**Background**
Clinics, laboratories and shops want small parcels flown between sites with nobody attending the landing place. They need a delivery drone with a landing station that receives it and readies it for its next flight. The buyer is an integrator, who sets each one up at a single customer's site and connects it to power.

**Goals**
- Carry one box of 300 x 200 x 125 mm, up to 4 kg, over 12 km within 15 minutes.
- Take off at no more than 16 kg, and stay flyable after one rotor fails.
- Accept a landing up to 250 mm off centre and 10 degrees askew.
- Be ready again, with a new parcel, within two minutes of landing, and make five flights in a twelve-hour day.
- Let a standing person hand over the parcel between 0.9 and 1.4 m above the ground.

**Constraints**
- Turning rotors stay at least 2.1 m above the ground.
- With its doors shut, everything fits a plot of 2.4 x 2.1 m, and drone and station weigh at most 450 kg together.
- The site gives a concrete slab for M12 anchors and 230 V, of which 1.3 kW may be drawn.
- It stands outdoors in full sun, rain of 100 mm an hour and gusts of 40 m/s.
- Opening any door, or pressing a stop button, halts the station's drives.
- Sixty are made a year. It is a premium product: a dependable handover counts for more than price.
- The maker is a sheet-metal and machining shop that also forms and prints plastics. It cannot lay up carbon laminate, and sixty a year will not pay for injection moulds.

## Design

### What the flight and the landing ask

I allow 10 kg for the aircraft with its battery, so it takes off at 14 kg. That is 137 N, or 23 N a rotor. I estimate 42 A at 44.4 V in the hover, or 1.86 kW. Fifteen minutes then take 466 Wh.

On the station, dragging a loaded aircraft over a flat deck takes 14 kg x 9.81 x 0.6 friction = 82 N. In a gust of 40 m/s, about 3.2 m2 of side catches 980 Pa x 1.3 x 3.2 = 4.1 kN.

### Choices that set the layout

| Question | Option | Verdict |
|---|---|---|
| Rotors on a 1,100 mm circle | Four | One failure brings it down |
| | Eight | They stand 421 mm apart, so propellers must be smaller |
| | **Six** | 550 mm apart; 483 mm propellers clear by 67 mm |
| Energy | Charge in the aircraft | 10.5 Ah at 6 A takes 1.75 h, not two minutes |
| | **Exchange the pack** | Needs a lift and nests, but takes seconds |
| Centring | Funnel | At 0.6 friction it needs 31 degrees, so 150 mm of rise over 250 mm; the belly is 16 mm off the deck |
| | **Four pushing bars** | Flat deck, short legs |
| Lift | Belt | A broken belt drops the load |
| | **Ball screw and brake** | Holds without power |

Pack and parcel both enter from below, through one hatchway of 224 x 320 mm. The pack sits above the parcel, so it is changed first.

### An airframe without laminate

Each arm is a 25 x 1 mm aluminium tube. A rotor's peak torque is 1.2 N m against 0.7 N m rated, so I take peak thrust as 23 x 1.2 / 0.7 = 39 N. On the middle arm it acts 340 mm from the root block: 13.3 N m / 435 mm3 = 31 MPa. If one rotor fails, its opposite is idled and four carry 1.5 times their share; peak torque gives 1.7 times.

Root blocks join the spars to two 1.5 mm centre plates. Two keels stiffen the lower plate along the battery lock. The skin is formed ASA: 1.2 mm above, 2 mm for the deep one-piece hull.

Each foot rides 5 mm on a rubber sleeve of about 120 N/mm. Four sleeves take 6 J. That covers an empty landing at 1 m/s (5 J), but a loaded one only to about 0.9 m/s, below which the flight control must keep its descent.

### Holding pack and parcel without power

The pack hangs on a quarter-turn spindle. Its cross pin climbs a cam, squeezes buffers and contact seal, and drops 0.7 mm behind a crest. Squeeze, contacts and pack weight come to about 105 N when locked and up to about 160 N on the crest; with slope and friction that asks about 0.7 N m of a servo rated at 1 N m.

Four hooks carry the parcel on two ledges. One servo closes them through a horn that rests 6 degrees past dead centre. The parcel's weight therefore presses the latch shut; a servo holding by torque would drop it in a power failure.

### Bars, hatch, lift and shuttle

- **Bars:** a 2 N m stepper, 3:1 belt stage and a pulley of 12.7 mm radius give 471 N before losses. Dragging takes 82 N; a foot that landed on the hatch must climb out on its 31-degree ramp, which raises this to 34 N x tan(31 + 31 degrees) + 103 N x 0.6 = 126 N. Opposite bars are clamped to opposite belt runs, so they close evenly. They stop 0.5 mm off the feet and stay shut until take-off; 7 mm lips on the upper bars' blocks then reach over the feet. A hooked foot would tip the aircraft as it rises, so the rotors start only once the upper bars' switch finds them open.
- **Hatch:** it slides 1.5 mm under the deck over a lip seal. The seal drags about 1,184 mm x 0.02 N/mm = 24 N; the drive gives 90 N. A drained gutter surrounds the opening.
- **Lift:** 1,200 mm of travel at 200 mm/s. Load and carriage weigh about 10 kg, or 98 N; the drive is rated at 700 N, which takes 140 W of a 400 W motor. Both rails stand on one 12 mm bed, shimmed to the welded masts, so weld distortion does not reach them.
- **Shuttle:** it carries a parcel nest and two charging nests, one above the other. A spent pack goes into the empty nest and the charged one comes out. The parcel nest also runs forward to the customer's door.

Motors, rails, screw, camera, speed controllers and supplies are bought.

### What sixty a year means for each piece

| Pieces | Material | Process and what it asks |
|---|---|---|
| Hull, upper shell, nose cover | ASA | Thermoformed and routed; 8 degrees of draft, round edges |
| Ducts, clamps, battery case, feet | PA12 | Powder printed; no tooling |
| Centre plates | 7075 | Laser cut, flat |
| Spars, legs | 6061 tube | Sawn; front spars have one 16-degree bend |
| Root blocks, motor seats | 6061 | Milled |
| Deck; rims | 5052 | Routed; laser cut and bent |
| Station frame | S235 | Sawn box section and laser-cut plates, welded |
| Lift bed | 6061 | Routed, both rail seats in one set-up |
| Lift carriage, rack | 6061 | Laser-cut plate and sawn tube, welded |
| Walls, doors, column | DC01 | Laser cut; column cheeks bent |
| Bar blocks, hook bushes | Acetal | Milled, turned |

The deck is fixed only beside the hatchway. Warmed by 50 K, its corner screws, 844 mm out, move 844 x 12e-6 x 50 = 0.5 mm against the steel frame. Their 6.5 mm holes let an M4 screw move 1.25 mm.

### Wiring and safe access

The pack feeds the power board through a 100 A fuse and two 10 mm2 leads a pole; six 20 A fuses follow. Phase leads run inside the spars. In the station, cables to the moving lift and shuttle hang in U-shaped loops.

Stop button, parcel door lock and service door switch each have a two-channel input of a safety relay. It opens two contactors in the 48 V line, which also sets the lift's brake. The parcel door unlocks only after that.

### Assembly and service

Weld the frame, then fit the lift on its bed, shuttle, hatch, control panel, deck and bars. Wire it, then close walls, rims and column. On the aircraft, set the arms between the centre plates, fit the hull from below, then legs, motors and upper shell. The pack goes in last. With the propellers off, the upper shell lifts off over the motors, and the rear door opens 700 x 780 mm onto the drives.

### Check against the brief

- **4 kg, 12 km in 15 minutes:** to be tested; estimated at 466 of 666 Wh.
- **Parcel size:** met for a box of exact size; the tightest gap in the aircraft is 1.5 mm, at the ledges' pins and under the battery lock. The nests leave only 0.5 mm a side, so the room for a filled card box's bulge must be worked out.
- **Take-off mass:** met by estimate, 14 kg; to be weighed.
- **One rotor failed:** to be tested, but its steering comes first. Neighbouring rotors turn opposite ways, so the four left cannot tilt the aircraft along the dead arm without also turning it. The flight control must be laid out to give up the heading.
- **Landing error:** met; at 10 degrees askew the bars still accept about 297 mm in the tighter direction.
- **Two minutes:** to be tested; the moves add up to about 65 s when the drone lands empty. After a delivery it is missed: someone must first change the parcel at the door, until the rack has a second parcel nest, whose room must be worked out.
- **Five flights a day:** to be tested. Charging takes 1.75 h plus its taper, against 2.15 h between flights. Every station comes with a second pack, which the quick exchange needs; it isn't in the model yet. In frost it is missed: packs cannot charge until the charging nests have a heater.
- **Handover height:** met, opening from 1.06 to 1.30 m.
- **Rotor height:** met, 2.35 m.
- **Plot:** met, 2.25 x 1.85 m over camera and front hood.
- **Mass:** met by estimate, 350 kg; to be weighed.
- **Power:** to be tested; 660 W charger, 336 W drives and 100 W controls make 1.1 kW before supply losses, but the 48 V supply at its full 480 W would bring it to the limit, so the station board must cap the drives at those 336 W.
- **Full sun:** to be tested; the deck is free to expand, but the heat inside the closed cabinet has to be measured.
- **Rain:** to be tested. The whole deck sheds 1.73 m2 x 100 mm/h = 0.05 l/s, and the drain passes about 0.085 l/s at 20 mm of water.
- **Gusts:** not yet met, and to be tested. The wind's 4.7 kN m exceeds the 2.0 kN m that the station's weight gives, so it would tip if unanchored; each windward anchor holds about 1.1 kN. On the parked aircraft, 980 Pa on 0.1 m2 equals its 98 N, so the upper bars' lips hook 3.6 mm over its feet, whose glued rubber sleeves must be pull-tested for this. Without power, or with a door open, nothing keeps the bars shut: their motors need brakes, whose room must be worked out.
- **Doors and stop button:** not yet met, and to be tested. The contactors cut the bars, hatch, shuttle and lift. They also cut the battery key's small servo: its 12 V is made from their 48 V line, because on the 24 V supply only the control board would stop it. The camera's own small motors keep running; may the camera keep turning?
- **Price:** not costed.

Trade-offs I accept, but for the changes named:
- The thicker hull costs about 0.45 kg.
- Six rotors at peak would draw about 108 A and lean on the fuse's time lag. A blown fuse drops the aircraft, so the flight board caps the current at 90 A; four rotors at peak take 108 x 4 / 6 = 72 A, and 72 x 3.7 / 3.2 = 83 A from a pack run down to 3.2 V a cell.
- At 1,200 rpm the long lift screw is too near its whirling speed: 1,366 mm between bearings and a root of about 13.5 mm give some 1,360 rpm, of which 80% is the usual limit. The lift must slow to 180 mm/s or get a thicker screw.
- A badly off-centre landing carries the blade tips out to 550 + 242 + 250 = 1,042 mm, only about 80 mm higher than the camera. A strike would throw splinters, so the camera stands wholly beyond them, from 1,152 mm out. Its long arm is of 5 mm steel and sags about 2 mm; aluminium would sag over 4 mm.
- There is no cabinet heater, so packs cannot charge in frost. Five flights a day need one at the charging nests, run while the drives rest to spare power; its output and its cable to the moving rack must be worked out.
- The station holds one parcel at a time, which the second parcel nest must end.

### What could still fall from the roof

The model that follows has no brakes on the bars, no second parcel nest and no heater. These, the other changes and sums named above, and the buyer's word on the turning camera, hold up its release.

design.py (build123d, millimetres) builds the pieces and their assembly, and ends with product, the parts list, where each made piece names the folder of its shop programs. Its other words: bodies: what moves as one, the first standing still; joins: how the copies of a body hold; joints: a tree, each at 0 in the pose drawn; stops: copies that meet at the end of a range; loops: pins that close a linkage; couples: gears, screws, belts and cables; order: each copy with the way it comes from, and how far; show: about six seconds of the product at work; stands: false if it is held, hung or bolted down; mounted: what a wall, door or bench holds; bends: pressed aside as the other moves; yearly: how many are made in a year; spec: the ratings, loads, sizes and flows of such a product; drives: what moves each axis; tools: tool points with their payload; balances: it walks, flies, swims or balances; harnesses: wires and cables with their ends, holds and runs, cut to length. Part 1 of 6:

FILE: design.py
"""Six-rotor delivery aircraft on its automatic station."""
import contextlib
import functools
import math

from build123d import *


UP = (Align.CENTER, Align.CENTER, Align.MIN)
DOWN = (Align.CENTER, Align.CENTER, Align.MAX)
CUT = Mode.SUBTRACT
SIDES = (1, -1)
QUARTERS = (0, 90, 180, 270)

# ---- Aircraft skin. Heights are above the deck; the nose points to -y.
MOTOR_CIRCLE = 1100
MOTOR_ANGLES = (300, 0, 60, 120, 180, 240)
MOTORS = [(MOTOR_CIRCLE / 2 * math.cos(math.radians(a)), MOTOR_CIRCLE / 2 * math.sin(math.radians(a))) for a in MOTOR_ANGLES]
SKIN = 1.2
HULL_SKIN = 2  # the deep draw of the one-piece hull takes a thicker sheet
SEAM_Z, POD_TOP, POD_BOTTOM, BELLY_Z = 213, 224, 192, 16
POD_R, NOTCH_Y = 31, -210
TOP_DRAFT, TOP_EDGE_R = 8, 7
HULL_DRAFT, HULL_BAND, HULL_EDGE, HULL_TUCK = 8, 10, 9, 0.16  # under a straight band the flank turns in, the further the deeper it is
# Right half of the plan, nose to tail: corners (x, y, radius); a motor's place stands for its round pod.
PLAN = [(0, -339, 200), (88, -322, 55), (131, -256, 60), (139, NOTCH_Y, 12), (198, NOTCH_Y, 12), (226, -275, 120), (241, -360, 300), (251, -436, 60),
        MOTORS[0], (288, -432, 50), (290, -325, 350), (278, -236, 200), (230, -121, 80), (246, -43, 52), (370, -28, 700), (495, -23, 100),
        MOTORS[1], (495, 23, 100), (370, 28, 600), (224, 50, 70), (208, 200, 190), (240, 325, 500), (277, 416, 100),
        MOTORS[2], (232, 433, 100), (189, 355, 500), (130, 240, 55), (0, 252, 280)]
# Crown: (reach from the middle across the body, height); along the body it is stretched.
CROWN = [(0, 292), (50, 289), (100, 279), (150, 262), (200, 244), (250, 235), (300, 232), (400, 228), (470, POD_TOP), (900, POD_TOP)]
CROWN_FORE, CROWN_AFT, CROWN_GRID = 1.18, 1.1, 40
NOSE_DROOP, NOSE_Y = 7, -334
# Front arms, from the pod to the body: (y, x of the ridge, its height, how far the top sinks beside it, how much deeper the flank is than the other arms').
FRONT_ARM = [(-480, 275, 216, 0, 0), (-425, 274, 228, 3, 0), (-380, 274, 233, 7, 8), (-320, 273, 236, 10, 22), (-260, 264, 238, 10, 36), (-200, 245, 239, 7, 46),
             (-150, 222, 240, 5, 44), (-100, 194, 240, 1, 20), (-40, 165, 226, 0, 0)]
RIDGE_SLOPES, RIDGE_R, RIDGE_BLEND, ARM_ROOT_X = (0.28, 0.85), 3, 5, (135, 205)  # inboard and outboard
RIDGE_X, RIDGE_POINTS, RIDGE_Y = 240, (-60, -48, -32, -24, -16, -10, -6, -3, 3, 6, 10, 14, 18, 23, 30, 55), range(-500, -19, 20)  # where the crown's sections stand close
UNDERSIDE = [(0, 166), (190, 166), (260, 173), (330, 182), (400, 188), (490, POD_BOTTOM), (900, POD_BOTTOM)]
# Belly: its outlines at the floor and under the seam (half width, then length and fullness fore and aft), and (share of the way between them, height).
BELLY_FLOOR, BELLY_TOP = (139, (188, 4.5), (184, 5)), (218, (350, 2.6), (243, 3.5))
BELLY_ROWS, BELLY_BLEND = [(0, BELLY_Z), (0.12, 27), (0.48, 82), (0.84, 145), (1.1, SEAM_Z), (2, 500)], 36
# The hull's frames, right half: a point of the keel or floor, then where the frame meets the seam. An arm's run from its pod to the floor.
ARM_FRAMES = [[((269, -436), (250, -436), (289, -434)), ((264, -350), (239, -352), (289, -348)), ((253, -270), (224, -275), (282, -268)),
               ((232, -204), (205, -227), (265, -204)), ((216, -184), (197, -212), (254, -178)), ((194, -165), (186, -210), (243, -152)),
               ((125, -130), (165, -210), (235, -105))],
              [((495, 0), (495, -23), (495, 23)), ((365, 0), (370, -28), (370, 28)), ((270, 0), (288, -38), (288, 40)), ((130, 0), (240, -62), (232, 72))],
              [((254, 423), (276, 413), (231, 431)), ((213, 332), (240, 325), (183, 343)), ((180, 255), (222, 255), (147, 274)), ((110, 150), (213, 180), (105, 244))]]
NOSE_FRAMES = [((0, -185), (0, -339)), ((46, -184), (84, -319)), ((78, -180), (130, -258)), ((97, -170), (137, -222)), ((104, -162), (141, -213)), ((110, -153), (151, -210))]
TAIL_FRAME, FRAME_POINTS, LOFT_L, LOFT_STEPS = ((0, 180), (0, 252)), 26, 30, 3
RECESS_Y, RECESS_R, RECESS_Z, RECESS_SLOPE = -150, 48, 269, 40
BOSS_PLAN = [(-31, -324), (31, -324), (64, -215), (-64, -215)]
BOSS_TOP, BOSS_DRAFT = 239, 28
COVER_SEAM_Y, COVER_SEAM_R = -182, 270

RADOME, RADOME_AT, RADOME_WALL, RADOME_R = (46, 64, 106), (168, -250, 177), 1.6, 11
AERIAL_HOLE_Z, AERIAL_HOLE_D = 203, 10
BEACON, BEACON_TOP, BEACON_R, BEACON_HOLE_D = [(0, -206, 22), (0, -232, 9)], 275, 7, 20  # a drop in plan: its two circles
BEACON_Y, PLINTH_Y, PLINTH_R, PLINTH_TOP = BEACON[0][1], -228, 36, 241.5
LAMP_Y, LAMPS = BEACON[1][1] - BEACON[1][2] + 3.4, {"Beacon lamp": 247, "Status lamp": 259}
COVER_SCREWS = [(s * x, y) for s in SIDES for x, y in ((70, -204), (78, -280))]
COVER_GAP, BOND = 0.5, 0.15
# The upper shell lifts off over the motors; tabs glued into it take screws under the seam
# The tape that seals this seam against rain isn't drawn
SEAT_HOLE_D, TAB, TAB_Z, TAB_SCREW = 58, (20, 9), (-10, 5), 5.5
TAB_PLACES = [(289, -386), (254, -178), (313, -35), (444, 25), (215, 135), (264, 383), (59, 246)]
# Air enters beside the parcel, passes pack and speed controllers, and a fan drives it out at the tail
FAN, FAN_Y, FAN_Z, FAN_BORE, FAN_HOLES, GRILLE_D = (40, 40, 10), 204, 118, 38, 32, 6
GRILLE = [(r * math.cos(math.radians(a)), FAN_Z + r * math.sin(math.radians(a))) for r, pitch in ((0, 360), (7.7, 60), (15.4, 30)) for a in range(0, 360, pitch)]

# ---- Aircraft frame
SPAR_D, SPAR_WALL, SPAR_Z = 25, 1, 208
ROOT, ROOT_STOP, ROOT_BORE, ROOT_WAY, EAR_R = (50, 29, 30), 3, 25.1, 20, 4
ROOT_BOLTS = [(x, s * 18) for x in (4, 46) for s in SIDES]
SEAT_D, SEAT_POCKET, SEAT_TOP, SEAT_FLOOR, SEAT_SHOULDER = 44, 40, 0.5, 3, 24
PLUG_D, PLUG_L, PLUG_BORE, PLUG_PIN = 22.9, 30, 17, 15
LEAD_X, LEAD_SLOT = 14.5, (12, 6)
MID_SPAR, REAR_SPAR, REAR_HEADING = 363, 273, 66.5
FRONT_SPAR, FRONT_BEND, FRONT_BEND_R, FRONT_HEADING = (141, 153), 16, 150, -83
PLATE_T = 1.5
LOWER_Z, UPPER_Z = SPAR_Z - ROOT[2] / 2, SPAR_Z + ROOT[2] / 2 + PLATE_T  # the plates' top faces
UNDER_Z = LOWER_Z - PLATE_T
PLATE_PLAN = [(122, -180, 20), (138, -190, 10), (188, -190, 10), (229, -165, 8), (203, -105, 20), (180, -60, 40), (213, -24, 6), (213, 24, 6),
              (168, 75, 50), (172, 170, 60), (198, 239, 7), (153, 258, 7), (115, 190, 30)]
LOWER_WINDOWS = [(0, -112, 84, 80), (112, -132, 56, 44), (0, 134, 84, 40), (112, 130, 56, 40)]  # x, y, width, length; mirrored
UPPER_WINDOWS = [(0, 25, 170, 170), (140, 0, 70, 44), (112, 132, 70, 64), (0, -156, 84, 22)]
# Two keels stiffen the lower plate along lock and contacts; posts on them stay the upper plate against buckling
KEEL, KEEL_L, KEEL_X = (8, 18, 1), 330, 52
KEEL_POSTS, KEEL_BOLTS = (-156, -68, 118, 156), (-14, 14)
# The hull comes off: a screw under each arm draws it against a saddle, and four more hold its stays to the bulkheads
SADDLE_AT, SADDLE, SADDLE_GAP, HULL_WASHER = SEAT_SHOULDER + PLUG_PIN, (14, 12), 0.02, (7, 0.5, 3.2)
POD_HOLE_D = 32
LEGS = [(sx * 152, sy * 176) for sx in SIDES for sy in SIDES]
LEG_D, LEG_WALL, LEG_HOLE_D, SOCKET_FLANGE, SOCKET_L = 16, 1, 17, 4, 24
FOOT_D, FOOT_H, FOOT_RIM, FOOT_FLOOR = 36, 26, 16, 4
FOOT_SPRING_D, FOOT_STROKE = 25, 5
LEG_Z = FOOT_FLOOR + FOOT_STROKE
SOLE_D, SOLE_RAMP = 14, 6.5  # the ramp climbs the step from the hatch to the deck

# ---- Rotors
MOTOR_D, MOTOR_H, MOTOR_PCD = 57, 27, 25  # base: four M3 on a 25 mm circle
MOTOR_BOLTS = [(MOTOR_PCD / 2 * math.cos(math.radians(a + 45)), MOTOR_PCD / 2 * math.sin(math.radians(a + 45))) for a in QUARTERS]
PROP_D, PROP_HUB, PROP_BOLT, PROP_PLATE = 483, (24, 7), 6, (20, 2)  # hub: two M3 at 12 mm round a 4 mm pilot
PROP_ANGLES = (78, 117, 37, 29, 61, 176)
BLADE = [(9, 15, 0, 5.6), (28, 22, 16, 4.6), (55, 41, 20, 3.8), (85, 46, 16, 3.4), (130, 38, 11, 2.8), (185, 27, 8, 2), (225, 17, 7, 1.4), (PROP_D / 2, 9, 6, 1)]  # radius, chord, pitch, thickness

# ---- Bay, latch and battery
BAY, BAY_R = (236, 318), 24
BOX, BOX_Z = (200, 300, 125), 29
BULKHEAD_Y, BULKHEAD_T, BULKHEAD_HALF, BULKHEAD_FOOT, BULKHEAD_FLANGE = 159, 1.5, 123, 28, 17
BULKHEAD_BOLTS = [(s * 90, -169) for s in SIDES]
BULKHEAD_WINDOWS = [(s * 82, 132, 54, 84) for s in SIDES] + [(0, 152, 50, 44)]
STAY, STAY_X, STAY_Z = (18, 13), 28, 36
BAY_HEAD, BAY_HOLE_D = (5.5, 0.4), 3.5  # heads that the pack passes are countersunk, ISO 14581 M3 and ISO 14586 ST2.9: diameter, and the rim that stands proud
GUIDE, GUIDE_X, GUIDE_Z, GUIDE_SCREWS, GUIDE_RAMP = (12, 6), 40, (84, 186), (120, 170), 15  # both rails lie right of the middle, so a pack enters one way round
HOOK_X, HOOK_Z, HOOK_Y, HOOK_T, HOOK_SHAFT, HOOK_HUB = 114, 57, 130, 6, 6, 7
HOOK_SHAFT_Y, LEDGE, LEDGE_T, LEDGE_PIN = (-171, 164), 12, 1.5, 8
LEDGE_X = BOX[0] / 2 + 2 + LEDGE_T
BUSH_D, BUSH_SEAT, BUSH_PLAY, BUSH_L, BUSH_SPIGOT = 11, 8, 0.16, BULKHEAD_Y - HOOK_Y - HOOK_T - 0.3, 4
LEVER_R, LEVER_LEAN, LEVER_Y, HORN_R, HORN_Y, LINK_T = 20, 30, -164, 18.5, -172.5, 2
LINK_Z = HOOK_Z + LEVER_R * math.cos(math.radians(LEVER_LEAN))
LEVER_EYE, OVER_CENTRE, LATCH_OPEN = (LEVER_R * math.sin(math.radians(LEVER_LEAN)), LINK_Z - HOOK_Z), 6, 96  # shut, the horn lies past dead centre on two stops
HORN_PIN = Vector(HORN_R, 0).rotate(Axis.Z, OVER_CENTRE)
LINK_RUN = Vector(HOOK_X + LEVER_EYE[0], 0) - HORN_PIN
LINK_L, HORN_W = LINK_RUN.length, 8
SERVO_EARS, SERVO_TOP = [(x, s * 5) for x in (14.65, -34.85) for s in SIDES], 15.4  # standard servo
SERVO_FEET, KEY_HEX = (30, -47), (8, 3.4)
SENSOR_X, SENSOR_Y, SENSOR_Z, SENSOR_PITCH, LENS_HOLE_D = 60, -174, 40, 18, 17
PACK, PACK_Z, PACK_WALL, PACK_PLAY = (200, 312, 26), 161, 1.6, 1
PACK_NOTCH_Y = BULKHEAD_Y - GUIDE[1] - PACK_PLAY
CELL, CELL_ROWS, CELL_Y, CELL_STRIP = (21.2, 70.8), 9, 7, 0.5  # 21700 at its greatest length; strip and insulator at each end
PACK_VENT, PACK_VENTS = (44, 5), [(sx * x, sy * y) for sx in SIDES for sy in SIDES for x in (34, 64, 82) for y in (36, 86)]  # air passes between the sleeved cells
CELL_XS = [(k - CELL_ROWS // 2) * (CELL[0] + 0.3) for k in range(CELL_ROWS)]
# Each cell is bonded into cradles on floor and lid, so that the pack hangs on its spindle as one stiff sandwich
CRADLE_T, CRADLE_DEPTH, LID_CRADLE_W, CRADLE_YS = 5, 3, 19, [s * y for s in SIDES for y in (11, 61, 111)]
CELLS_END = CELL_Y + 2 * CELL[1] + 3 * CELL_STRIP
SPINDLE_D, SPINDLE_HEAD, SPINDLE_TOP, LOCK_PIN, KEYHOLE = 8, (11, 3), 202.5, (4, 24), (27, 5.5)
SPINDLE_BLADE, BLADE_D, BLADE_GAP, BLADE_LEAD, SPINDLE_LEAD = (3, 5.5), 16, 0.3, 0.8, 1.5
# The pin climbs the cam's tracks, draws the pack onto its buffers, and sinks behind a crest against a wall
LOCK_CAM_T, LOCK_CAM_BORE, LOCK_CAM_BOLTS, LOCK_SEAT, LOCK_CREST = 6, 14, (76, 16), 2.7, 0.7
LOCK_REACH, LOCK_WALL = KEYHOLE[0] / 2 - 0.2, LOCK_PIN[0] / 2 + 0.1
LOCK_TRACK = [(-20, 0), (5, 0), (25, LOCK_CREST), (35, LOCK_CREST), (50, 0.3), (70, -0.9), (90, -2.3)]  # degrees from locked, height over the seat
PACK_BUFFER, PACK_BUFFERS, PACK_LOW = (6, 40, 3), [(s * KEEL_X, y) for s in SIDES for y in (-132, 40)], 0.75  # the tray offers the pack this much too low
CONTACT, CONTACT_Y, CONTACT_EARS, CONTACT_SEAL = (44, 16), 94, 32, (5, 3)  # the seal is soft EPDM sponge, 15 kPa at its 25% squeeze
SEAL_SEAT = UNDER_Z - PACK_Z - PACK[2] + PACK_LOW - CONTACT_SEAL[1]  # seal and buffers are squeezed by the cam alone, not by the lift
PLUNGER, POLE, PLUNGER_STROKE = (40, 10, 10), (6, 3), 3
CONTACT_Z, CHARGE_PADS, CHARGE_Y = PACK_Z + PACK_WALL + CELL[0] + 5, (30, 12), 140

# ---- Avionics
ESC, ESC_AT, ESC_ANGLES, ESC_SCREWS = (56, 26, 10), 114, (-38, 0, 38, 142, 180, 218), (-20, 20)
POWER_BOARD, POWER_HOLES, POWER_LIFT = (90, 104), (44, 92), 12
FLIGHT_BOARD, FLIGHT_HOLES, FLIGHT_Y, DAMPER, DAMPER_THREAD = (84, 60), (76, 52), -98, (10, 10), 3
BOARD_T = 1.6
BATTERY_PADS, BATTERY_PAD_Y, BATTERY_HOLE_D = (-15, -5, 5, 15), 37, 4.6
ESC_POLES, ESC_HOLE_D = (-6, -0.5), 2.4
ESC_PADS = [(s * 39, s * y) for s in SIDES for y in (-27, 0, 27)]
FLIGHT_BUS = "+5V +5V PWM1 PWM2 PWM3 PWM4 PWM5 PWM6 CURRENT VOLTAGE LATCH PACK GND GND".split()
FLIGHT_PORTS = {"Power board": (0, 1, FLIGHT_BUS), "Computer": (17, 1, "HOST_TX HOST_RX GND".split()),  # place, edge, nets
                "Right receiver": (28, 1, "+5V RIGHT_TX RIGHT_RX GND".split()), "Left receiver": (-28, 1, "+5V LEFT_TX LEFT_RX GND".split()),
                "Rangefinder": (27, -1, "+5V RANGE_TX RANGE_RX GND".split()),
                "Beacon": (0, -1, "+5V SCL SDA GND LAMP_A LAMP_K STATUS_A STATUS_K".split())}
COMPUTER, COMPUTER_AT = (96, 60, 22), (0, 148)
MODEM, MODEM_AT = (48, 64, 14), (-128, -72)
UNIT_SCREWS = [(0, -20), (0, 20)]
RECEIVER, RECEIVER_AT = (44, 13), [(132, 56), (-132, 56)]

# ---- Station roof. Heights are above the deck.
DECK_Z = 2100
DECK, DECK_T, HATCH_WAY = 1316, 3, (224, 320)
RIM_TOP, RIM_BEVEL_Z, RIM_BOTTOM, RIM_T, RIM_R = 80, 10, -165, 2, 8
RIM_FLAT, RIM_END, RIM_SIDE, RIM_RETURN = 840, 875, 930, 825
RIM_IN = {RIM_END: 635, RIM_SIDE: 657}
END_TRIM, TRIM_T, RIM_LEDGES = (15, 20), 2, {"End": (50, 20), "Side": (100, 20)}
TRIM_EDGE, TRIM_EDGE_Z, TRIM_LAP = 618, 59, 20  # the side trims slope down to just over the upper bars
BAR, BAR_WALL, BAR_HALF = (35, 20), 2, 660
LOWER_BAR_AT, UPPER_BAR_AT, BAR_OPEN, UPPER_RISE = 188, 520, 588, 30
BLOCK, BLOCK_AT, BLOCK_BACK, BLOCK_FLOOR, BLOCK_SCREWS = (48, 88, 32), 143, 21.5, 28, (-12, 12)
BAR_SHUT = {"lower": LOWER_BAR_AT, "upper": LEGS[0][1] + FOOT_D / 2 + BLOCK[1] - BLOCK_BACK + 0.5}  # half a millimetre off the feet
BLOCK_LIP, BLOCK_LIP_Z = (30, 7), (-7.5, -1)  # hooks over a foot's rim, so that no gust lifts the parked aircraft
CAMERA_X, CAMERA_D, CAMERA_RIM, CAMERA_TOP, CAMERA_PAN = -1235, 166, 32, 172, -10  # beyond the blades of an off-centre landing
CAMERA_DRUM, CAMERA_GAP, CAMERA_PIVOT = (132, 72), 2, (30, 10)
CAMERA_AXIS = CAMERA_TOP - CAMERA_DRUM[0] / 2
VISOR, VISOR_X, VISOR_Z, VISOR_FALL, VISOR_LIP = (120, 90, 20), 68, -14, 12, 15  # its width, reach and lip

# ---- Bar drives
BEAM, BEAM_WALL, BEAM_AT, BEAM_END = (60, 40), 3, 670, 815
RAIL_AT, RAIL_L, RAIL_PITCH, CARRIAGE_H, CARRIAGE_HOLES = 680, 1300, 60, 28, 26  # 15 mm profile rail
RAIL_SCREWS = [180 * k - 630 for k in range(8)]
SHAFT_AT, SHAFT_D, SHAFT_H, SHAFT_HALF, PILLOW_HOLES = 770, 10, 18, 733, 53
PILLOW_ROWS = (-19, 19)  # two bearings on each beam take the overhung pulley's moment out of the shaft's span
BELT_OFF, BELT_W, PULLEY_R = 42, 15, 16 * 5 / (2 * math.pi)  # HTD 5M, 16 teeth
BELT_IN, BELT_OUT = PULLEY_R - 0.57, PULLEY_R + 1.15
PINION_R, WHEEL_R = 16 * 3 / (2 * math.pi), 48 * 3 / (2 * math.pi)  # HTD 3M
END_PLATE, END_PLATE_T, CLAMP_SCREWS = (40, -48, 31), 3, [(s * 12, 25) for s in SIDES]
STEPPER_Z, STEPPER_Y, STEPPER_HOLES, MOUNT_T = -52.5, 585, 47.14, 6  # NEMA 23
TAKE_UP, NUT_STRIP, RAIL_STOP, BAR_STOP, BUFFER = 4, (80, 50, 5), (14, 8), (40, 8), (15, 8)
INNER_STOPS = {"lower": (150, "Rail stop"), "upper": (210, "Bar stop")}
BRACKET_W, BRACKET_T, BRACKET_SCREW = 60, 3, 846
SOFFIT_T, SOFFIT_VENT, VENT_D, SOFFIT_SCREWS = 1.5, 790, 20, (-340, 340)
GROMMET = (25, 2, 15)
SWITCH_AT, SWITCH = (BAR_OPEN, *BAR_SHUT.values()), (30, 30, 11)

# ---- Cabinet. Heights are above the ground
TUBE, TUBE_WALL, POST_AT, BASE_Z, BEARER_Y = 40, 2, 600, 60, 219
TAPPED_WALL, CROSS_WALL, BEARER_W, FOOT_PLATE_T, FLOOR_T = 3, 1.5, 20, 16, 0.8
ANCHOR_D, ANCHOR_AT, ANCHOR_LUG = 12, 66, 6  # against storms, each foot is bolted to an M12 anchor in the site's slab
BEAM_TOP = DECK_Z - DECK_T
BEAM_UNDER = BEAM_TOP - BEAM[1]
SPAN = 2 * POST_AT - TUBE
# The deck is fixed beside the hatchway. Its edges lie under washers, in wide holes, and slide as the sun warms it
DECK_SCREWS, DECK_EDGE, DECK_HOLE, DECK_WASHER = (-540, -260, 260, 540), 649, 6.5, (12, 1.6, 4.3)
WALL_AT, WALL_T = POST_AT + TUBE / 2, 1.2  # the cut edges of all large sheets are broken 0.3 before coating, which isn't drawn
WALL_TOP, SPLASH_GUARD = DECK_Z + RIM_BOTTOM + 20, 50  # the deck drains outside the walls; at the sides they stand higher, to keep splashes off the electrics
WALL_SCREWS, CROSS_SCREWS = (140, 720, 1300, 1880), (-400, 0, 400)
VENT, VENT_WAY, VENT_Z, VENT_BOLTS = (150, 10), 125, (300, 1700), 138
COLUMN_HALF, COLUMN_NECK, COLUMN_FLANGE, COLUMN_SCREWS = 340, 275, 20, (-760, 0, 760)
COLUMN_TOP, COLUMN_KNEE = DECK_Z + RIM_BOTTOM - 2, DECK_Z + RIM_BOTTOM - 200  # flush with the fascia, the column widens from its neck to the knee
PASSAGE, PASSAGE_Z = (560, 260), 1160
PARCEL_WAY, PARCEL_Z, SERVICE_WAY, SERVICE_Z = (340, 240), 1180, (700, 780), 1490
DOOR_LAP, DOOR_T, DOOR_GAP, HINGE_D, HINGE_L, HINGE_IN = 15, 1.5, 3, 12, 30, 36
DOOR_SEAL, DRIP, DRIP_UP = (8, 4), 20, 32
DOOR_RIB, RIB_FRAME, JAMBS = (15, 15, 1.5), (510, 700), (-450, 390)
LOCK, LOCK_UP, LOCK_BOLTS, BOLT_D, BOLT_IN, BOLT_STROKE = (60, 40, 36), 25, [(s * 20, -4) for s in SIDES], 8, 20, 12
KEEPER, KEEPER_DOWN, KEEPER_BOLTS = (40, 10, 35), 11, [(s * 13, 0) for s in SIDES]
SCREEN, SCREEN_Z, STOP_AT = (230, 150), 1540, (230, 1400)
INLET_AT, DOOR_SWITCH, DOOR_SWITCH_AT = (500, 300), (36, 26, 13), (300, SERVICE_Z + SERVICE_WAY[1] / 2 + 13)
LOCK_AT = (110, PARCEL_Z + PARCEL_WAY[1] / 2 + LOCK_UP)
KEEPER_AT = (LOCK_AT[0], PARCEL_WAY[1] / 2 - KEEPER_DOWN)
DOOR_MAGNET_AT, SWITCH_BOLTS = (DOOR_SWITCH_AT[0], SERVICE_WAY[1] / 2 - 16), [(s * 11, 8) for s in SIDES]
EARTH_BOSS, SCREEN_BOLTS = (25, 10), [(sx * 121, sy * 60) for sx in SIDES for sy in SIDES]
SLIDE_X, SLIDE_RAIL, SLIDE_RAIL_Y, SLIDE_DRIVE, SLIDE_IDLER, SLIDE_T = 180, 1000, -118, 545, -570, 6
SLIDE_SCREWS, SHUTTLE_STOPS = [-480, -300, -180, -120, -60, 0, 60, 180, 360, 420], (-480, 360)
SHUTTLE_Z, SHUTTLE_TRAVEL, SHUTTLE_AT, NEST_PITCH = 1060, 680, 280, 330
NEST_PIN, NEST_PLAY = (12, 25), 0.5
RACK_POST_X, SHELF_Z, RACK_CABLE_AT = 135, 1620, (130, NEST_PITCH + CHARGE_Y)
RACK_SPINE = (-160, NEST_PITCH - TUBE / 2)  # from the parcel nest's far end to the post
CHARGE_BLOCK, CHARGE_BOLTS = 18, [(s * 21, 0) for s in SIDES]
# The hatch slides close under the deck, over the gasketed lip of a drained gutter
HATCH, HATCH_T, HATCH_GAP, HATCH_LEAD = (280, 376), 5, 1.5, 3
HATCH_RISER, HATCH_RISER_X, HATCH_AT, HATCH_TRAVEL, CARRIAGE_SPREAD = (300, 50), 200, -222, 300, 64
HATCH_UNDER = BEAM_TOP - HATCH_GAP - HATCH_T
HATCH_Z = HATCH_UNDER - HATCH_RISER[1] - SLIDE_T - CARRIAGE_H
LIP, KERB, HATCH_SEAL, DAM_X, GUTTER_T = (20, 30), (10, 2.5), 6, 160, 3
CARRIER_HALF, BUFFER_Y, STOP_LUG, STOP_DROP = 56, 100, (30, 32), BEAM_UNDER - HATCH_Z - CARRIAGE_H - SLIDE_T / 2
DRAIN_D, DRAIN_WALL, DRAIN_AT = 20, 1.5, (-136, -194)
MAST_X, MAST_Y, MAST_MID = -270, 100, 1360
# The lift is built and trued on a bed of its own, which is then shimmed to the welded masts
BED, BED_Z, BED_BOLTS, BED_SHIM = (230, 12), (578, 2035), (640, 1090, 1540, 1990), (24, 2)
BED_X, BED_WINDOWS = MAST_X + TUBE / 2 + BED_SHIM[1] + BED[1], [((z, 0), (380, 60)) for z in (890, 1330, 1770)]
LIFT_RAIL_Y, RAIL_SEAT, LIFT_SPACER, LIFT_STOPS = 65, (15.05, 1), (40, 35, 18), [(z, s * 50) for z in (720, 2000) for s in SIDES]
LIFT_Z, LIFT_RANGE, LIFT_PLATE, TRAY, TRAY_T, PEDESTAL_X = 1660, (-900, 300), (170, 120, 8), (160, 230), 5, -52
TRAY_TOP = DECK_Z + PACK_Z - PACK_LOW - LIFT_RANGE[1]
LIFT_X, LIFT_SWITCH_AT = BED_X - RAIL_SEAT[1] + CARRIAGE_H + LIFT_SPACER[2], (LIFT_Z + LIFT_RANGE[0], MAST_Y)
SCREW_H, SUPPORT_H, SCREW_LEAD, SHELF_T, LIFT_MOTOR_HOLES = 25, 32.5, 10, 8, 49.5
SCREW_X, LIFT_MOTOR_Z, SHELF_BOLTS = BED_X + SCREW_H, BED_Z[0] - SHELF_T, [(-SCREW_H - BED[1] / 2, s * 42) for s in SIDES]
SUPPORTS = {"Fixed support": (649, 25, [(u * 6.5, v * 23) for u in SIDES for v in SIDES]),  # BK12 and BF12: height, length, bolts
            "Floating support": (2015, 20, [(0, v * 23) for v in SIDES])}
NUT_HOUSING, NUT_DROP, HOUSING_BOLTS = (40, 52, 40), 59, [(s * 20, z) for s in SIDES for z in (8, 32)]  # DSG16H
NUT_BOLTS = [(19 * math.cos(math.radians(a)), 19 * math.sin(math.radians(a))) for a in (-90, -45, 45, 90)]
PANEL, PANEL_Y, PANEL_Z, PANEL_T = (660, 600), 200, 1560, 2
PANEL_SCREWS, EARTH_AT = [(sx * 310, sy * 280) for sx in SIDES for sy in SIDES], (280, -280)
CONTROL_BOARD, CONTROL_HOLES, CONTROL_AT, CONTROL_LIFT = (200, 110), (190, 100), (0, 130), 12
DRIVE_BUS, STATION_ROW = [f"+48V{k + 1} GND CANH CANL".split() for k in range(5)], 44
STATION_PORTS = {"Lower bars": (-75, 1, DRIVE_BUS[0]), "Lower switches": (-40, 1, "+24VS GND SWITCH1 +24VS GND SWITCH2".split()),
                 "Upper switches": (0, 1, "+24VS GND SWITCH3 +24VS GND SWITCH4".split()), "Hatch": (40, 1, DRIVE_BUS[1]), "Upper bars": (75, 1, DRIVE_BUS[2]),
                 "Screen": (-78, -1, "+24V GND CANH CANL".split()), "Drive supply": (-57, -1, "+48V GND".split()), "Lift": (-36, -1, DRIVE_BUS[3]),
                 "Key": (-12, -1, "KEY +12VK GND".split()), "Safety relay": (26, -1, "+24V GND SAFE START UNLOCK".split()), "Shuttle": (60, -1, DRIVE_BUS[4]),
                 "Logic supply": (82, -1, "+24V GND".split())}
TIE_MOUNT, SOCKET_H, STEPPER_L, LIFT_MOTOR_L = (20, 5), 9, 104, 160
PANEL_UNITS = {"Breaker": ((250, -130), (54, 90, 70)), "Logic supply": ((130, -130), (40, 90, 100)),
               "Safety relay": ((24, -130), (45, 90, 100)), "Drive supply": ((-255, -130), (86, 124, 125)),
               "Contactors": ((-140, -130), (90, 110, 95)), "Terminals": ((187, -130), (56, 60, 55))}  # place, size
DIN_RAIL, DIN_Y, DIN_SCREWS = (610, 35, 7.5), -130, (-200, -60, 80, 290)  # EN 60715 top-hat rail
CHARGER, CHARGER_AT, CHARGER_BOLTS = (110, 170, 70), (235, 160), [(sx * 62, sy * 60) for sx in SIDES for sy in SIDES]


# ---------------------------------------------------------------- shared shapes
def wrap(circles, inset=0.0):
    """The face inside a band laid anticlockwise round circles (x, y, r)."""
    rings = [(Vector(x, y), r - inset) for x, y, r in circles]
    spans = []
    for (a, ra), (b, rb) in zip(rings, rings[1:] + rings[:1]):
        way = (b - a).normalized().rotate(Axis.Z, math.degrees(math.asin((ra - rb) / (b - a).length)))
        out = Vector(way.Y, -way.X)
        spans.append((a + out * ra, b + out * rb, way))
    edges = []
    for (start, end, way), following in zip(spans, spans[1:] + spans[:1]):
        edges += [Edge.make_line(start, end), Edge.make_tangent_arc(end, way, following[0])]
    return Face(Wire(edges))


def outline(corners, inset=0.0):
    """The face inside anticlockwise corners (x, y, radius); an entry (x, y) is a motor pod."""
    def toward(here, other, hand):
        way = Vector(other[:2]) - here
        return way.normalized().rotate(Axis.Z, 0 if len(other) > 2 else hand * math.degrees(math.asin(POD_R / way.length)))

    circles = []
    for before, corner, after in zip(corners[-1:] + corners, corners, corners[1:] + corners[:1]):
        if len(corner) == 2:
            circles.append((*corner, POD_R))
            continue
        here = Vector(corner[:2])
        back, on = toward(here, before, 1), toward(here, after, -1)
        centre = here + (back + on).normalized() * (2 * corner[2] / (on - back).length)
        circles.append((centre.X, centre.Y, math.copysign(corner[2], on.cross(back).Z)))
    return wrap(circles, inset)


def both_halves(half):
    return half + [(-c[0], *c[1:]) for c in half[::-1] if c[0]]


@functools.cache
def plan(inset=0.0):
    return outline(both_halves(PLAN), inset)


def eased(rows, at, column=1):
    """A smooth curve through a table's rows, level at both ends."""
    at = min(max(at, rows[0][0]), rows[-1][0])
    k = sum(row[0] <= at for row in rows[1:-1])
    before, rate, after = ((rows[i + 1][column] - rows[i][column]) / (rows[i + 1][0] - rows[i][0]) if 0 <= i < len(rows) - 1 else 0 for i in (k - 1, k, k + 1))
    first, second = (2 * rate * other / (rate + other) if rate * other > 0 else 0 for other in (before, after))
    span = rows[k + 1][0] - rows[k][0]
    t = (at - rows[k][0]) / span
    return rows[k][column] + span * t * (rate * t * (3 - 2 * t) + (1 - t) * (first * (1 - t) - second * t))


def blended(a, b, size):
    """The greater of two heights, filleted where they cross."""
    return max(a, b) + max(size - abs(a - b), 0) ** 3 / (6 * size * size)


def outboard(x):
    """0 on the nose, 1 on a front arm."""
    return eased([(ARM_ROOT_X[0], 0), (ARM_ROOT_X[1], 1)], abs(x))


def skin_height(x, y):
    crown = eased(CROWN, math.hypot(x, y / (CROWN_AFT if y > 0 else CROWN_FORE))) - NOSE_DROOP * math.exp(-(x / 140) ** 2 - ((y - NOSE_Y) / 70) ** 2)
    ridge_x, ridge_z, sink = (eased(FRONT_ARM, y, column) for column in (1, 2, 3))
    fall = blended(RIDGE_SLOPES[0] * (ridge_x - abs(x)), RIDGE_SLOPES[1] * (abs(x) - ridge_x), 2 * RIDGE_R)
    return blended(crown - sink * outboard(x), ridge_z - fall, RIDGE_BLEND)


def skin_normal(x, y):
    return Vector(skin_height(x - 1, y) - skin_height(x + 1, y), skin_height(x, y - 1) - skin_height(x, y + 1), 2).normalized()


@functools.cache
def over_crown(wall=0.0):
    """All that lies over the crown; with a wall, over its inner face."""
    steps = [k * CROWN_GRID for k in range(-15, 16)]
    across, ribs = sorted({*steps, *(s * (RIDGE_X + x) for s in SIDES for x in RIDGE_POINTS)}), []
    for y in sorted({*steps, *RIDGE_Y}):
        shift = [(0, 0), (RIDGE_X, eased(FRONT_ARM, y) - RIDGE_X), (steps[-1], 0)]
        row = [math.copysign(abs(x) + eased(shift, abs(x)), x) for x in across]
        ribs.append(Wire([Edge.make_spline([(x, y, skin_height(x, y) - wall / skin_normal(x, y).Z) for x in row], parameters=across)]))
    return Solid.extrude(Shell.make_loft(ribs).face(), (0, 0, 130))


def star(wall):
    """Body and arms over the seam; with a wall, the room inside the skin."""
    with BuildPart() as half:
        add(Solid.extrude_taper(Pos(0, 0, SEAM_Z) * plan(wall), (0, 0, 90), TOP_DRAFT))
        add(over_crown(wall), mode=CUT)
        fillet(max(half.faces().filter_by(GeomType.BSPLINE), key=lambda f: len(f.edges())).edges(), TOP_EDGE_R - wall)
    return half.part


@functools.cache
def seam_edges():
    """The seam's right half: start, end and, for an arc, its centre. Places in plan are x + yj."""
    flat = lambda p: complex(p.X, p.Y)
    halves = [part for edge in plan().edges() if edge.center().X > -1 for part in ([edge] if edge.geom_type == GeomType.LINE else [edge.trim(0, 0.5), edge.trim(0.5, 1)])]
    return [(flat(e @ 0), flat(e @ 1), None if e.geom_type == GeomType.LINE else flat(e.arc_center)) for e in halves]


def seam_near(place):
    def foot(start, end, centre):
        if centre is None:
            return start + (end - start) * min(max(((place - start) / (end - start)).real, 0), 1)
        ray, sense = place - centre, ((end - centre) / (start - centre)).imag
        between = (ray / (start - centre)).imag * sense >= 0 >= (ray / (end - centre)).imag * sense
        return centre + ray * abs((start - centre) / ray) if ray and between else start

    return min((foot(*edge) for edge in seam_edges()), key=lambda p: abs(p - place))


def oval(place, half, fore, aft):
    """How far out a place lies: 1 on the outline."""
    length, fullness = aft if place.imag > 0 else fore
    return (abs(place.real / half) ** fullness + abs(place.imag / length) ** fullness) ** (1 / fullness)


def hull_height(place):
    """The arms' undersides blend into the belly, and both turn up into the drafted band under the seam."""
    floor, top, lean = 1 / oval(place, *BELLY_FLOOR), 1 / oval(place, *BELLY_TOP), math.tan(math.radians(HULL_DRAFT))
    under = eased(UNDERSIDE, abs(place)) - eased(FRONT_ARM, place.imag, 4) * outboard(place.real)
    bottom = -blended(-under, -eased(BELLY_ROWS, (1 - floor) / (top - floor)), BELLY_BLEND)
    band, inward = SEAM_Z - BOND - HULL_BAND, abs(place - seam_near(place)) - HULL_BAND * lean
    if inward < 0:
        return band - inward / lean
    run, edge = (band - bottom) * lean, HULL_EDGE + HULL_TUCK * (POD_BOTTOM - under)
    if inward >= run + edge:
        return bottom
    return bottom + (band - bottom) * (1 - inward / (run + math.sqrt(run * run + (edge - run) * inward))) ** 2


@functools.cache
def hull_frame(keel, seam):
    """Points from the seam to the keel, closer where the frame bends, each with the way into the hull."""
    way = (keel - seam) / abs(keel - seam)
    on_hull = lambda p: Vector(p.real, p.imag, hull_height(p))
    fine = [complex(s, hull_height(seam + way * s)) for s in (abs(keel - seam) * (k / 80) ** 2 for k in range(81))]
    chords, rows = [b - a for a, b in zip(fine, fine[1:])], [(0, 0)]
    for k, chord in enumerate(chords):
        near = chords[max(k - 5, 0):k + 6]
        bend = abs(near[-1] / abs(near[-1]) - near[0] / abs(near[0])) / sum(map(abs, near))
        rows.append((rows[-1][0] + abs(chord) * (1 + 15 * bend), fine[k + 1].real))
    points = []
    for k in range(FRAME_POINTS + 1):
        reach = eased(rows, rows[-1][0] * k / FRAME_POINTS)
        here, ahead = (seam + way * max(reach, 0.1), way) if k < FRAME_POINTS else (keel, 1)
        along, across = (on_hull(here + 0.02 * w) - on_hull(here - 0.02 * w) for w in (ahead, ahead * 1j))
        normal = along.cross(across).normalized()
        if k == 0:
            normal = Vector(normal.X, normal.Y) / (1 - normal.Z ** 2)
        points.append((on_hull(seam + way * reach), Vector(0, 0, 1) if oval(here, *BELLY_FLOOR) < 1.001 else normal))
    return points


def settled(keel, *seams):
    """A frame's ends put on the seam; a keel point that falls on the floor goes to its edge."""
    return keel / min(oval(keel, *BELLY_FLOOR), 1), *map(seam_near, seams)


def hull_rib(wall, keel, *seams):
    return Wire([Edge.make_spline([p + n * wall for p, n in hull_frame(keel, seam)], parameters=list(range(FRAME_POINTS + 1))) for seam in seams])


def strake(wall, keys):
    """Lofts from each given frame to the next, through frames at even steps between them."""
    keys, faces = [settled(*(complex(*p) for p in key)) for key in keys], []
    for first, last in zip(keys, keys[1:]):
        count = LOFT_STEPS * math.ceil(max(abs(last[1] - first[1]), 2 * abs(hull_height(last[0]) - hull_height(first[0]))) / LOFT_L)
        frames = [first, *(settled(*(a + (b - a) * k / count for a, b in zip(first, last))) for k in range(1, count)), last]
        for k in range(0, count, LOFT_STEPS):
            faces += Shell.make_loft([hull_rib(wall, *ends) for ends in frames[k:k + LOFT_STEPS + 1]]).faces()
    return faces


@functools.cache
def hull_body(wall=0.0):
    """Arms and belly under the seam, lofted through their frames; with a wall, the room inside the skin."""
    faces, flank = [], NOSE_FRAMES
    for (seat, *_), keys in zip(ARMS, ARM_FRAMES):
        pod = [spot(seat, 0, y) for y in (0, -POD_R, POD_R)]
        keel, fore, aft = keys[-1]
        tip = hull_rib(wall, *settled(complex(*pod[0]), complex(*pod[1]))).edge()
        faces += [*strake(wall, [*flank, (keel, fore)]), *strake(wall, [pod, *keys]), Face.revolve(tip, 180, Axis(seat.position, (0, 0, 1)))]
        flank = [(keel, aft)]
    faces += strake(wall, [*flank, TAIL_FRAME])
    tub = Shell([*faces, *(face.mirror(Plane.YZ) for face in faces)])
    ends = [Face(Wire([e for e in tub.edges() if all(abs((e @ t).Z - z) < 0.001 for t in (0, 1))])) for z in (BELLY_Z + wall, SEAM_Z - BOND)]
    return Solid(Shell([*tub.faces(), *ends]))


@functools.cache
def top_body(wall=0.0):
    with BuildPart() as top:
        add(star(wall))
        with BuildPart(mode=CUT) as recess:
            with Locations((0, RECESS_Y, RECESS_Z - wall)):
                Cone(RECESS_R + wall / 2, RECESS_R + wall / 2 + 30 * math.tan(math.radians(RECESS_SLOPE)), 30, align=UP)
            fillet(recess.edges().sort_by(Axis.Z)[0], 5 + wall)
        with BuildPart() as boss:
            with BuildSketch(Plane.XY.offset(SEAM_Z + 3)):
                Polygon(*BOSS_PLAN, align=None)
                if wall:
                    offset(amount=-wall)
            extrude(amount=BOSS_TOP - SEAM_Z - 3 - wall, taper=BOSS_DRAFT)
            fillet([e for e in boss.edges() if e.center().Z > SEAM_Z + 4], 4 - wall)
        with Locations((0, PLINTH_Y, PLINTH_TOP - wall)):
            Cone(PLINTH_R + 6 - wall / 2, PLINTH_R - wall / 2, 6, align=DOWN, rotation=(0, 0, 90))
    return top.part


def skin(outer, inner):
    """The wall between two bodies that stand on the seam."""
    rims = [min(b.faces().filter_by(Plane.XY), key=lambda f: abs(f.center().Z - SEAM_Z)) for b in (outer, inner)]
    walls = [f for b, rim in zip((outer, inner), rims) for f in b.faces() if not f.is_same(rim)]
    return Solid(Shell([*walls, Face(rims[0].outer_wire(), [rims[1].outer_wire()])]))


@functools.cache
def top_skin():
    return skin(top_body(), top_body(SKIN))


@functools.cache
def hull_skin():
    return skin(hull_body(), hull_body(HULL_SKIN))


def grid(across, along):
    return [(sx * across / 2, sy * along / 2) for sx in SIDES for sy in SIDES]


def holes(places, d):
    """Circles for a sketch."""
    return [Pos(*p) * Face(Wire.make_circle(d / 2)) for p in places]


def rod(d, low, high, places=((0, 0),), plane=Plane.XY):
    """Cylinders square to a plane, between two heights."""
    return [Solid.make_cylinder(d / 2, high - low, Plane(plane.from_local_coords((*p, low)), plane.x_dir, plane.z_dir)) for p in places]


def slab(x, y, z):
    """A block between two values on each axis."""
    return Solid.make_box(x[1] - x[0], y[1] - y[0], z[1] - z[0], Plane((x[0], y[0], z[0])))


def legs_of(path, t, r):
    """The flats of a folded sheet whose mid-line runs through path (y, z, half length): two corners and the bend that follows."""
    points = [Vector(half, y, z) for y, z, half in path]
    ways = [(b - a) / math.hypot(b.Y - a.Y, b.Z - a.Z) for a, b in zip(points, points[1:])]
    turns = [0, *(math.degrees(math.atan2(a.Y * b.Z - a.Z * b.Y, a.Y * b.Y + a.Z * b.Z)) for a, b in zip(ways, ways[1:])), 0]
    back = [(r + t / 2) * math.tan(math.radians(abs(a) / 2)) for a in turns]
    mitred = any(w.X for w in ways)
    short = [Vector(mitred * (0.2 + t / 2 * bool(w.Z)), 0, 0) for w in ways]
    return [(points[k] + w * back[k] - short[k], points[k + 1] - w * back[k + 1] - short[k], turns[k + 1]) for k, w in enumerate(ways)]


def folded(path, t, r):
    """A sheet t thick, bent about X with inside radius r."""
    legs, solids = legs_of(path, t, r), []
    for k, (start, end, turn) in enumerate(legs):
        up = Vector(1, 0, 0).cross(end - start).normalized()
        corners = (Vector(-start.X, start.Y, start.Z), start, end, Vector(-end.X, end.Y, end.Z))
        solids.append(Solid.extrude(Face(Wire.make_polygon([p - up * t / 2 for p in corners])), up * t))
        if turn:
            half = min(end.X, legs[k + 1][0].X)
            edge = Face(Wire.make_polygon([Vector(s * half, end.Y, end.Z) + up * (t / 2 * u) for s, u in ((-1, -1), (1, -1), (1, 1), (-1, 1))]))
            solids.append(Solid.revolve(edge, abs(turn), Axis(end + up * math.copysign(r + t / 2, turn), (turn, 0, 0))))
    return solids


ALONG_X, ALONG_Y = Plane.YZ, Plane((0, 0, 0), (1, 0, 0), (0, 1, 0))
AIR = Pos(0, 0, DECK_Z)


def arm(k):
    """Motor seat, spar and root block of arm k, each with X pointing outward, and the spar's name."""
    side, kind = (1, k) if k < 3 else (-1, 5 - k)
    heading = (FRONT_HEADING, 0, REAR_HEADING)[kind]
    seat = Pos(*MOTORS[k], POD_TOP) * Rot(0, 0, heading if side > 0 else 180 - heading)
    tip = seat * Pos(-SEAT_SHOULDER, 0, SPAR_Z - POD_TOP)
    if kind:
        return seat, tip, tip * Pos(-(MID_SPAR, REAR_SPAR)[kind - 1] - ROOT_STOP, 0, 0), ("Middle spar", "Rear spar")[kind - 1]
    bend = Pos(-FRONT_SPAR[1], -side * FRONT_BEND_R, 0) * Rot(0, 0, side * FRONT_BEND) * Pos(0, side * FRONT_BEND_R, 0)
    return seat, tip * Rot(90 - 90 * side, 0, 0), tip * bend * Pos(-FRONT_SPAR[0] - ROOT_STOP, 0, 0), "Front spar"


def spot(place, x, y):
    return tuple((place * Pos(x, y)).position)[:2]


def on_crown(x, y):
    """A place on the upper skin, with Z square to it."""
    return Plane((x, y, skin_height(x, y)), z_dir=skin_normal(x, y))


def on_seam(x, y):
    """The middle of the seam's nearest straight, with Y pointing outward."""
    edge = min(plan().edges().filter_by(GeomType.LINE), key=lambda e: (e.center() - Vector(x, y)).length)
    way = edge % 0.5
    return Plane(edge.center() + Vector(0, 0, SEAM_Z), -way if plan().is_inside(edge.center() + way.rotate(Axis.Z, 90)) else way, (0, 0, 1)).location


ARMS = [arm(k) for k in range(6)]
FRAME_BOLTS = [spot(root, *p) for _, _, root, _ in ARMS for p in ROOT_BOLTS]
HULL_SCREWS = [spot(seat, -SADDLE_AT, 0) for seat, *_ in ARMS]
ESCS = [Rot(0, 0, a) * Pos(ESC_AT, 0, LOWER_Z) for a in ESC_ANGLES]
ESC_BOLTS = [spot(place, x, 0) for place in ESCS for x in ESC_SCREWS]
BAY_BOLTS = [(s * x, s * y) for s in SIDES for x, y in BULKHEAD_BOLTS]
CONTACT_BOLTS = [(s * CONTACT_EARS, CONTACT_Y) for s in SIDES]
DAMPERS = [(x, y + FLIGHT_Y) for x, y in grid(*FLIGHT_HOLES)]
UNIT_BOLTS = [(x + u, y + v) for x, y in (COMPUTER_AT, MODEM_AT) for u, v in UNIT_SCREWS]
COVER_HALF = 150
TAB_FACE = Plane(Rot(-90 - HULL_DRAFT, 0, 0) * Pos(0, TAB_SCREW))
TABS = [on_seam(s * x, y) for s in SIDES for x, y in TAB_PLACES]
SEAM_SCREWS = [Plane(place * TAB_FACE.location) for place in TABS]
POSTS, KEEL_NUTS = ([(s * KEEL_X, y) for s in SIDES for y in row] for row in (KEEL_POSTS, KEEL_BOLTS))


# ---------------------------------------------------------------- aircraft skin
def cover_zone(gap):
    with BuildPart() as zone:
        add(rod(2 * (COVER_SEAM_R + gap), SEAM_Z - 5, 300, [(0, COVER_SEAM_Y - COVER_SEAM_R)]))
        add(slab((-COVER_HALF, COVER_HALF), (-360, 0), (0, 300)), mode=Mode.INTERSECT)
    return zone.part


def make_upper_shell():
    openings = [cover_zone(COVER_GAP), *rod(SEAT_HOLE_D, SEAM_Z + 2, POD_TOP + 5, MOTORS)]
    with BuildPart() as shell:
        add(top_skin())
        add(openings, mode=CUT)
    return shell.part


def make_nose_cover():
    zone = cover_zone(0)
    with BuildPart() as cover:
        add(top_skin())
        add(zone, mode=Mode.INTERSECT)
        add([h for p in COVER_SCREWS for h in rod(3.4, -4, 2, plane=on_crown(*p))] + rod(BEACON_HOLE_D, -4, 2, plane=on_crown(0, BEACON_Y)), mode=CUT)
    return cover.part

def make_lower_shell():
    """The belly and the arms' flanks in one skin."""
    blank = hull_skin()
    bay = Solid.extrude(RectangleRounded(*BAY, BAY_R).face(), (0, 0, BOX_Z))
    openings = [bay, *rod(POD_HOLE_D, POD_BOTTOM - 5, POD_BOTTOM + 5, MOTORS), *rod(3.4, POD_BOTTOM - 5, POD_BOTTOM + 5, HULL_SCREWS),
                *rod(AERIAL_HOLE_D, 200, 220, [(s * RADOME_AT[0], AERIAL_HOLE_Z) for s in SIDES], Plane.XZ),
                *(h for face in SEAM_SCREWS for h in rod(3.4, -3, 1, plane=face)), *rod(LEG_HOLE_D, 0, UNDER_Z, LEGS),
                *rod(LENS_HOLE_D, 0, BOX_Z, [(s * SENSOR_X, SENSOR_Y) for s in SIDES]), *rod(GRILLE_D, -FAN_Y - 40, -FAN_Y, GRILLE, Plane.XZ)]
    with BuildPart() as shell:
        add(blank)
        add(openings, mode=CUT)
    return shell.part


def make_fan_duct():
    """Bonded behind the tail's grille"""
    room, face = Pos(0, -BOND, 0) * hull_body(HULL_SKIN), Plane((0, FAN_Y, FAN_Z), (1, 0, 0), (0, 1, 0))
    with BuildPart() as duct:
        with BuildSketch(face):
            RectangleRounded(FAN[0] + 2, FAN[1] + 2, 5)
            Circle(FAN_BORE / 2, mode=CUT)
        extrude(amount=40)
        add(room, mode=Mode.INTERSECT)
        add(rod(2.3, 0, 8, grid(FAN_HOLES, FAN_HOLES), face), mode=CUT)
    return duct.part


def make_nose_frame():
    """The ledge under the cover's seam, with two fingers and the screws' bosses"""
    with BuildPart() as frame:
        with BuildSketch(Plane.XY.offset(SEAM_Z)):
            with Locations((0, COVER_SEAM_Y - COVER_SEAM_R)):
                Circle(COVER_SEAM_R + 9)
                Circle(COVER_SEAM_R - 8, mode=CUT)
            with Locations((0, -200)):
                Rectangle(230, 100, mode=Mode.INTERSECT)
            for rear, front in (COVER_SCREWS[:2], COVER_SCREWS[2:]):
                SlotCenterPoint((Vector(rear) + Vector(front)) / 2, front, 14)
        extrude(amount=60)
        add(Pos(0, 0, -BOND - 4) * over_crown(SKIN), mode=Mode.INTERSECT)
        add(Pos(0, 0, -BOND) * over_crown(SKIN), mode=CUT)
        for place in COVER_SCREWS:
            add(rod(8, -10, -3, plane=on_crown(*place)))
            add(rod(2.3, -11, 0, plane=on_crown(*place)), mode=CUT)
    return frame.part


def hood(plane, circles, height, end_r, wall):
    """A rounded cup that stands on its open end."""
    bodies = []
    for inset in (0, wall):
        with BuildPart(mode=Mode.PRIVATE) as body:
            with BuildSketch(plane):
                add(wrap(circles, inset))
            extrude(amount=height - inset)
            fillet(body.faces().sort_by(Axis(plane.origin, plane.z_dir))[-1].edges(), end_r - inset)
        bodies.append(body.part)
    return bodies[0] - bodies[1]


def make_beacon_housing():
    cup = hood(Plane((0, 0, SEAM_Z)), BEACON, BEACON_TOP - SEAM_Z, BEACON_R, RADOME_WALL)
    with BuildPart() as housing:
        add(cup)
        add(Pos(0, 0, BOND) * over_crown(0.0), mode=Mode.INTERSECT)
        split(bisect_by=Plane.XY.offset(PLINTH_TOP + BOND))
        add(rod(5.1, -BEACON_Y, -BEACON_Y + 40, [(0, z) for z in LAMPS.values()], Plane.XZ), mode=CUT)
    return housing.part


def make_radome():
    """Open at the back, where its mount plugs in."""
    r = RADOME_R + 1
    corners = [(sx * (RADOME[0] / 2 - r), sy * (RADOME[2] / 2 - r), r) for sx, sy in ((1, 1), (-1, 1), (-1, -1), (1, -1))]
    return hood(Plane.XZ.offset(-RADOME[1] / 2), corners, RADOME[1], RADOME_R, RADOME_WALL)


def make_radome_mount():
    """Bonded to the back of the notch; its blade carries the aerial."""
    back, seam = RADOME[1] / 2, SEAM_Z - RADOME_AT[2]
    wall = NOTCH_Y - RADOME_AT[1] - BOND / 2
    with BuildPart() as mount:
        with BuildSketch(Plane.XZ.offset(-back)):
            RectangleRounded(RADOME[0] + 2, RADOME[2] + 2, RADOME_R + 2)
        extrude(amount=-3)
        with BuildSketch(Plane.XZ.offset(-back)):
            RectangleRounded(RADOME[0] - 2 * RADOME_WALL - 0.4, RADOME[2] - 2 * RADOME_WALL - 0.4, RADOME_R + 1 - RADOME_WALL)
            offset(amount=-1.6, mode=CUT)
        extrude(amount=5)
        with BuildSketch(Plane.YZ):
            lean = math.tan(math.radians(HULL_DRAFT))
            Polygon((back + 3, seam - 24), (wall + 24 * lean, seam - 24), (wall, seam), (wall - 2, seam + 14), (back + 3, seam + 14), align=None)
        extrude(amount=17, both=True)
        add(slab((8, 10), (back - 44, back), (-42, 42)))
        add(rod(AERIAL_HOLE_D, -wall - 5, -back, [(0, AERIAL_HOLE_Z - RADOME_AT[2])], Plane.XZ), mode=CUT)
    return mount.part


def make_pod_collar():
    """Fills the upper shell's opening round a motor seat."""
    with BuildPart() as collar:
        add(rod(SEAT_HOLE_D - 1, SPAR_Z + SPAR_D / 2 + 0.2 - POD_TOP, 0))
        chamfer(collar.edges().sort_by(Axis.Z)[-1], 2)
        Hole(SEAT_D / 2 + 0.1)
    return collar.part


def make_seam_tab():
    face = lambda z, wall=SKIN: (-wall - 0.1 - abs(z) * math.tan(math.radians(HULL_DRAFT)), z)
    back = face(TAB_Z[0])[0] - TAB[1] + 1.5
    with BuildPart() as tab:
        with BuildSketch(ALONG_X):
            Polygon((back, TAB_Z[0]), face(TAB_Z[0], HULL_SKIN), face(0, HULL_SKIN), face(0), face(TAB_Z[1]), (back, TAB_Z[1]), align=None)
        extrude(amount=TAB[0] / 2, both=True)
        add(rod(2.3, -2 * TAB[1], 0, plane=TAB_FACE), mode=CUT)
    return tab.part


def make_pod_plug():
    """Closes the way to the motor's screws"""
    with BuildPart() as plug:
        add(rod(POD_HOLE_D + 4, -1.5, 0) + rod(POD_HOLE_D, 0, HULL_SKIN) + rod(POD_HOLE_D + 3, HULL_SKIN, HULL_SKIN + 1.5))
        fillet(plug.edges().sort_by(Axis.Z)[0], 1)
        add(rod(POD_HOLE_D - 4, 0, 4), mode=CUT)
    return plug.part


# ---------------------------------------------------------------- aircraft frame
def centre_plate(windows):
    with BuildSketch() as plate:
        add(outline(both_halves(PLATE_PLAN)))
        for x, y, width, length in windows:
            with Locations(*{(x, y), (-x, y)}):
                RectangleRounded(width, length, 8, mode=CUT)
        add(holes(FRAME_BOLTS, 3.4), mode=CUT)
    return plate.sketch


def make_lower_plate():
    blank = centre_plate(LOWER_WINDOWS)
    with BuildPart() as plate:
        with BuildSketch():
            add(blank)
            add(holes(ESC_BOLTS + BAY_BOLTS + CONTACT_BOLTS + POSTS + KEEL_NUTS + grid(*POWER_HOLES) + grid(*LOCK_CAM_BOLTS), 3.4) + holes(LEGS, 6.4), mode=CUT)
            Circle(SPINDLE_D / 2 + 0.3, mode=CUT)
            SlotOverall(*KEYHOLE, rotation=90, mode=CUT)
            with Locations((0, CONTACT_Y)):
                RectangleRounded(CONTACT[0] + 1, CONTACT[1] + 1, 1, mode=CUT)
        extrude(amount=PLATE_T)
    return plate.part


def make_upper_plate():
    blank = centre_plate(UPPER_WINDOWS)
    with BuildPart() as plate:
        with BuildSketch():
            add(blank)
            add(holes(DAMPERS + UNIT_BOLTS + POSTS, 3.4) + holes(LEGS, 6.4), mode=CUT)
        extrude(amount=PLATE_T)
    return plate.part


def make_keel():
    with BuildPart() as keel:
        add(box_section("keel"))
        add(rod(3.4, -KEEL[1], KEEL[1], [(x, 0) for x in KEEL_POSTS + KEEL_BOLTS]), mode=CUT)
    return keel.part


def make_root_block():
    length, width, height = ROOT
    flank = [(*ROOT_BOLTS[2], EAR_R), *((x, width / 2 + 5.5, -5.5) for x in (length - 13.5, 13.5)), (*ROOT_BOLTS[0], EAR_R)]
    with BuildPart() as block:
        with BuildSketch():
            add(wrap(flank + [(x, -y, r) for x, y, r in flank[::-1]]))
        extrude(amount=height / 2, both=True)
        add(rod(3.4, -height, height, ROOT_BOLTS) + rod(ROOT_WAY, 0, length, plane=ALONG_X), mode=CUT)
        add(rod(ROOT_BORE, ROOT_STOP, length, plane=ALONG_X), mode=CUT)
        chamfer(block.faces().sort_by(Axis.X)[-1].inner_wires()[0].edges(), 0.4)
    return block.part


def make_motor_seat():
    axis = SPAR_Z - POD_TOP
    low = axis - SPAR_D / 2
    with BuildPart() as seat:
        add(rod(SEAT_D, low, SEAT_TOP))
        with BuildSketch(Plane.XY.offset(low)):
            add(wrap([(0, 0, SEAT_D / 2), (0.5 - SEAT_SHOULDER, 14, 0.5), (0.5 - SEAT_SHOULDER, -14, 0.5)]))
        extrude(amount=SPAR_D)
        add(rod(PLUG_D, -SEAT_SHOULDER - PLUG_L, -SEAT_SHOULDER, [(0, axis)], ALONG_X))
        chamfer(seat.edges().sort_by(Axis.X)[0], 0.4)
        add(rod(SEAT_POCKET, low, SEAT_TOP - SEAT_FLOOR), mode=CUT)
        add(rod(PLUG_BORE, -SEAT_SHOULDER - PLUG_L, 0, [(0, axis)], ALONG_X), mode=CUT)
        add(rod(3.4, low, 1, MOTOR_BOLTS) + rod(11, low, 1) + rod(3, low, 0, [(-SADDLE_AT, 0)]), mode=CUT)
        with BuildSketch(Plane.XY.offset(SEAT_TOP)):
            with Locations((LEAD_X, 0)):
                SlotOverall(*LEAD_SLOT, rotation=90)
        extrude(amount=-SEAT_FLOOR, mode=CUT)
    return seat.part


def straight_spar(length):
    with BuildPart() as spar:
        with BuildSketch(ALONG_X):
            Circle(SPAR_D / 2)
            Circle(SPAR_D / 2 - SPAR_WALL, mode=CUT)
        extrude(amount=-length)
        add(rod(3.2, -SPAR_D, SPAR_D, [(-PLUG_PIN, 0)]), mode=CUT)
    return spar.part
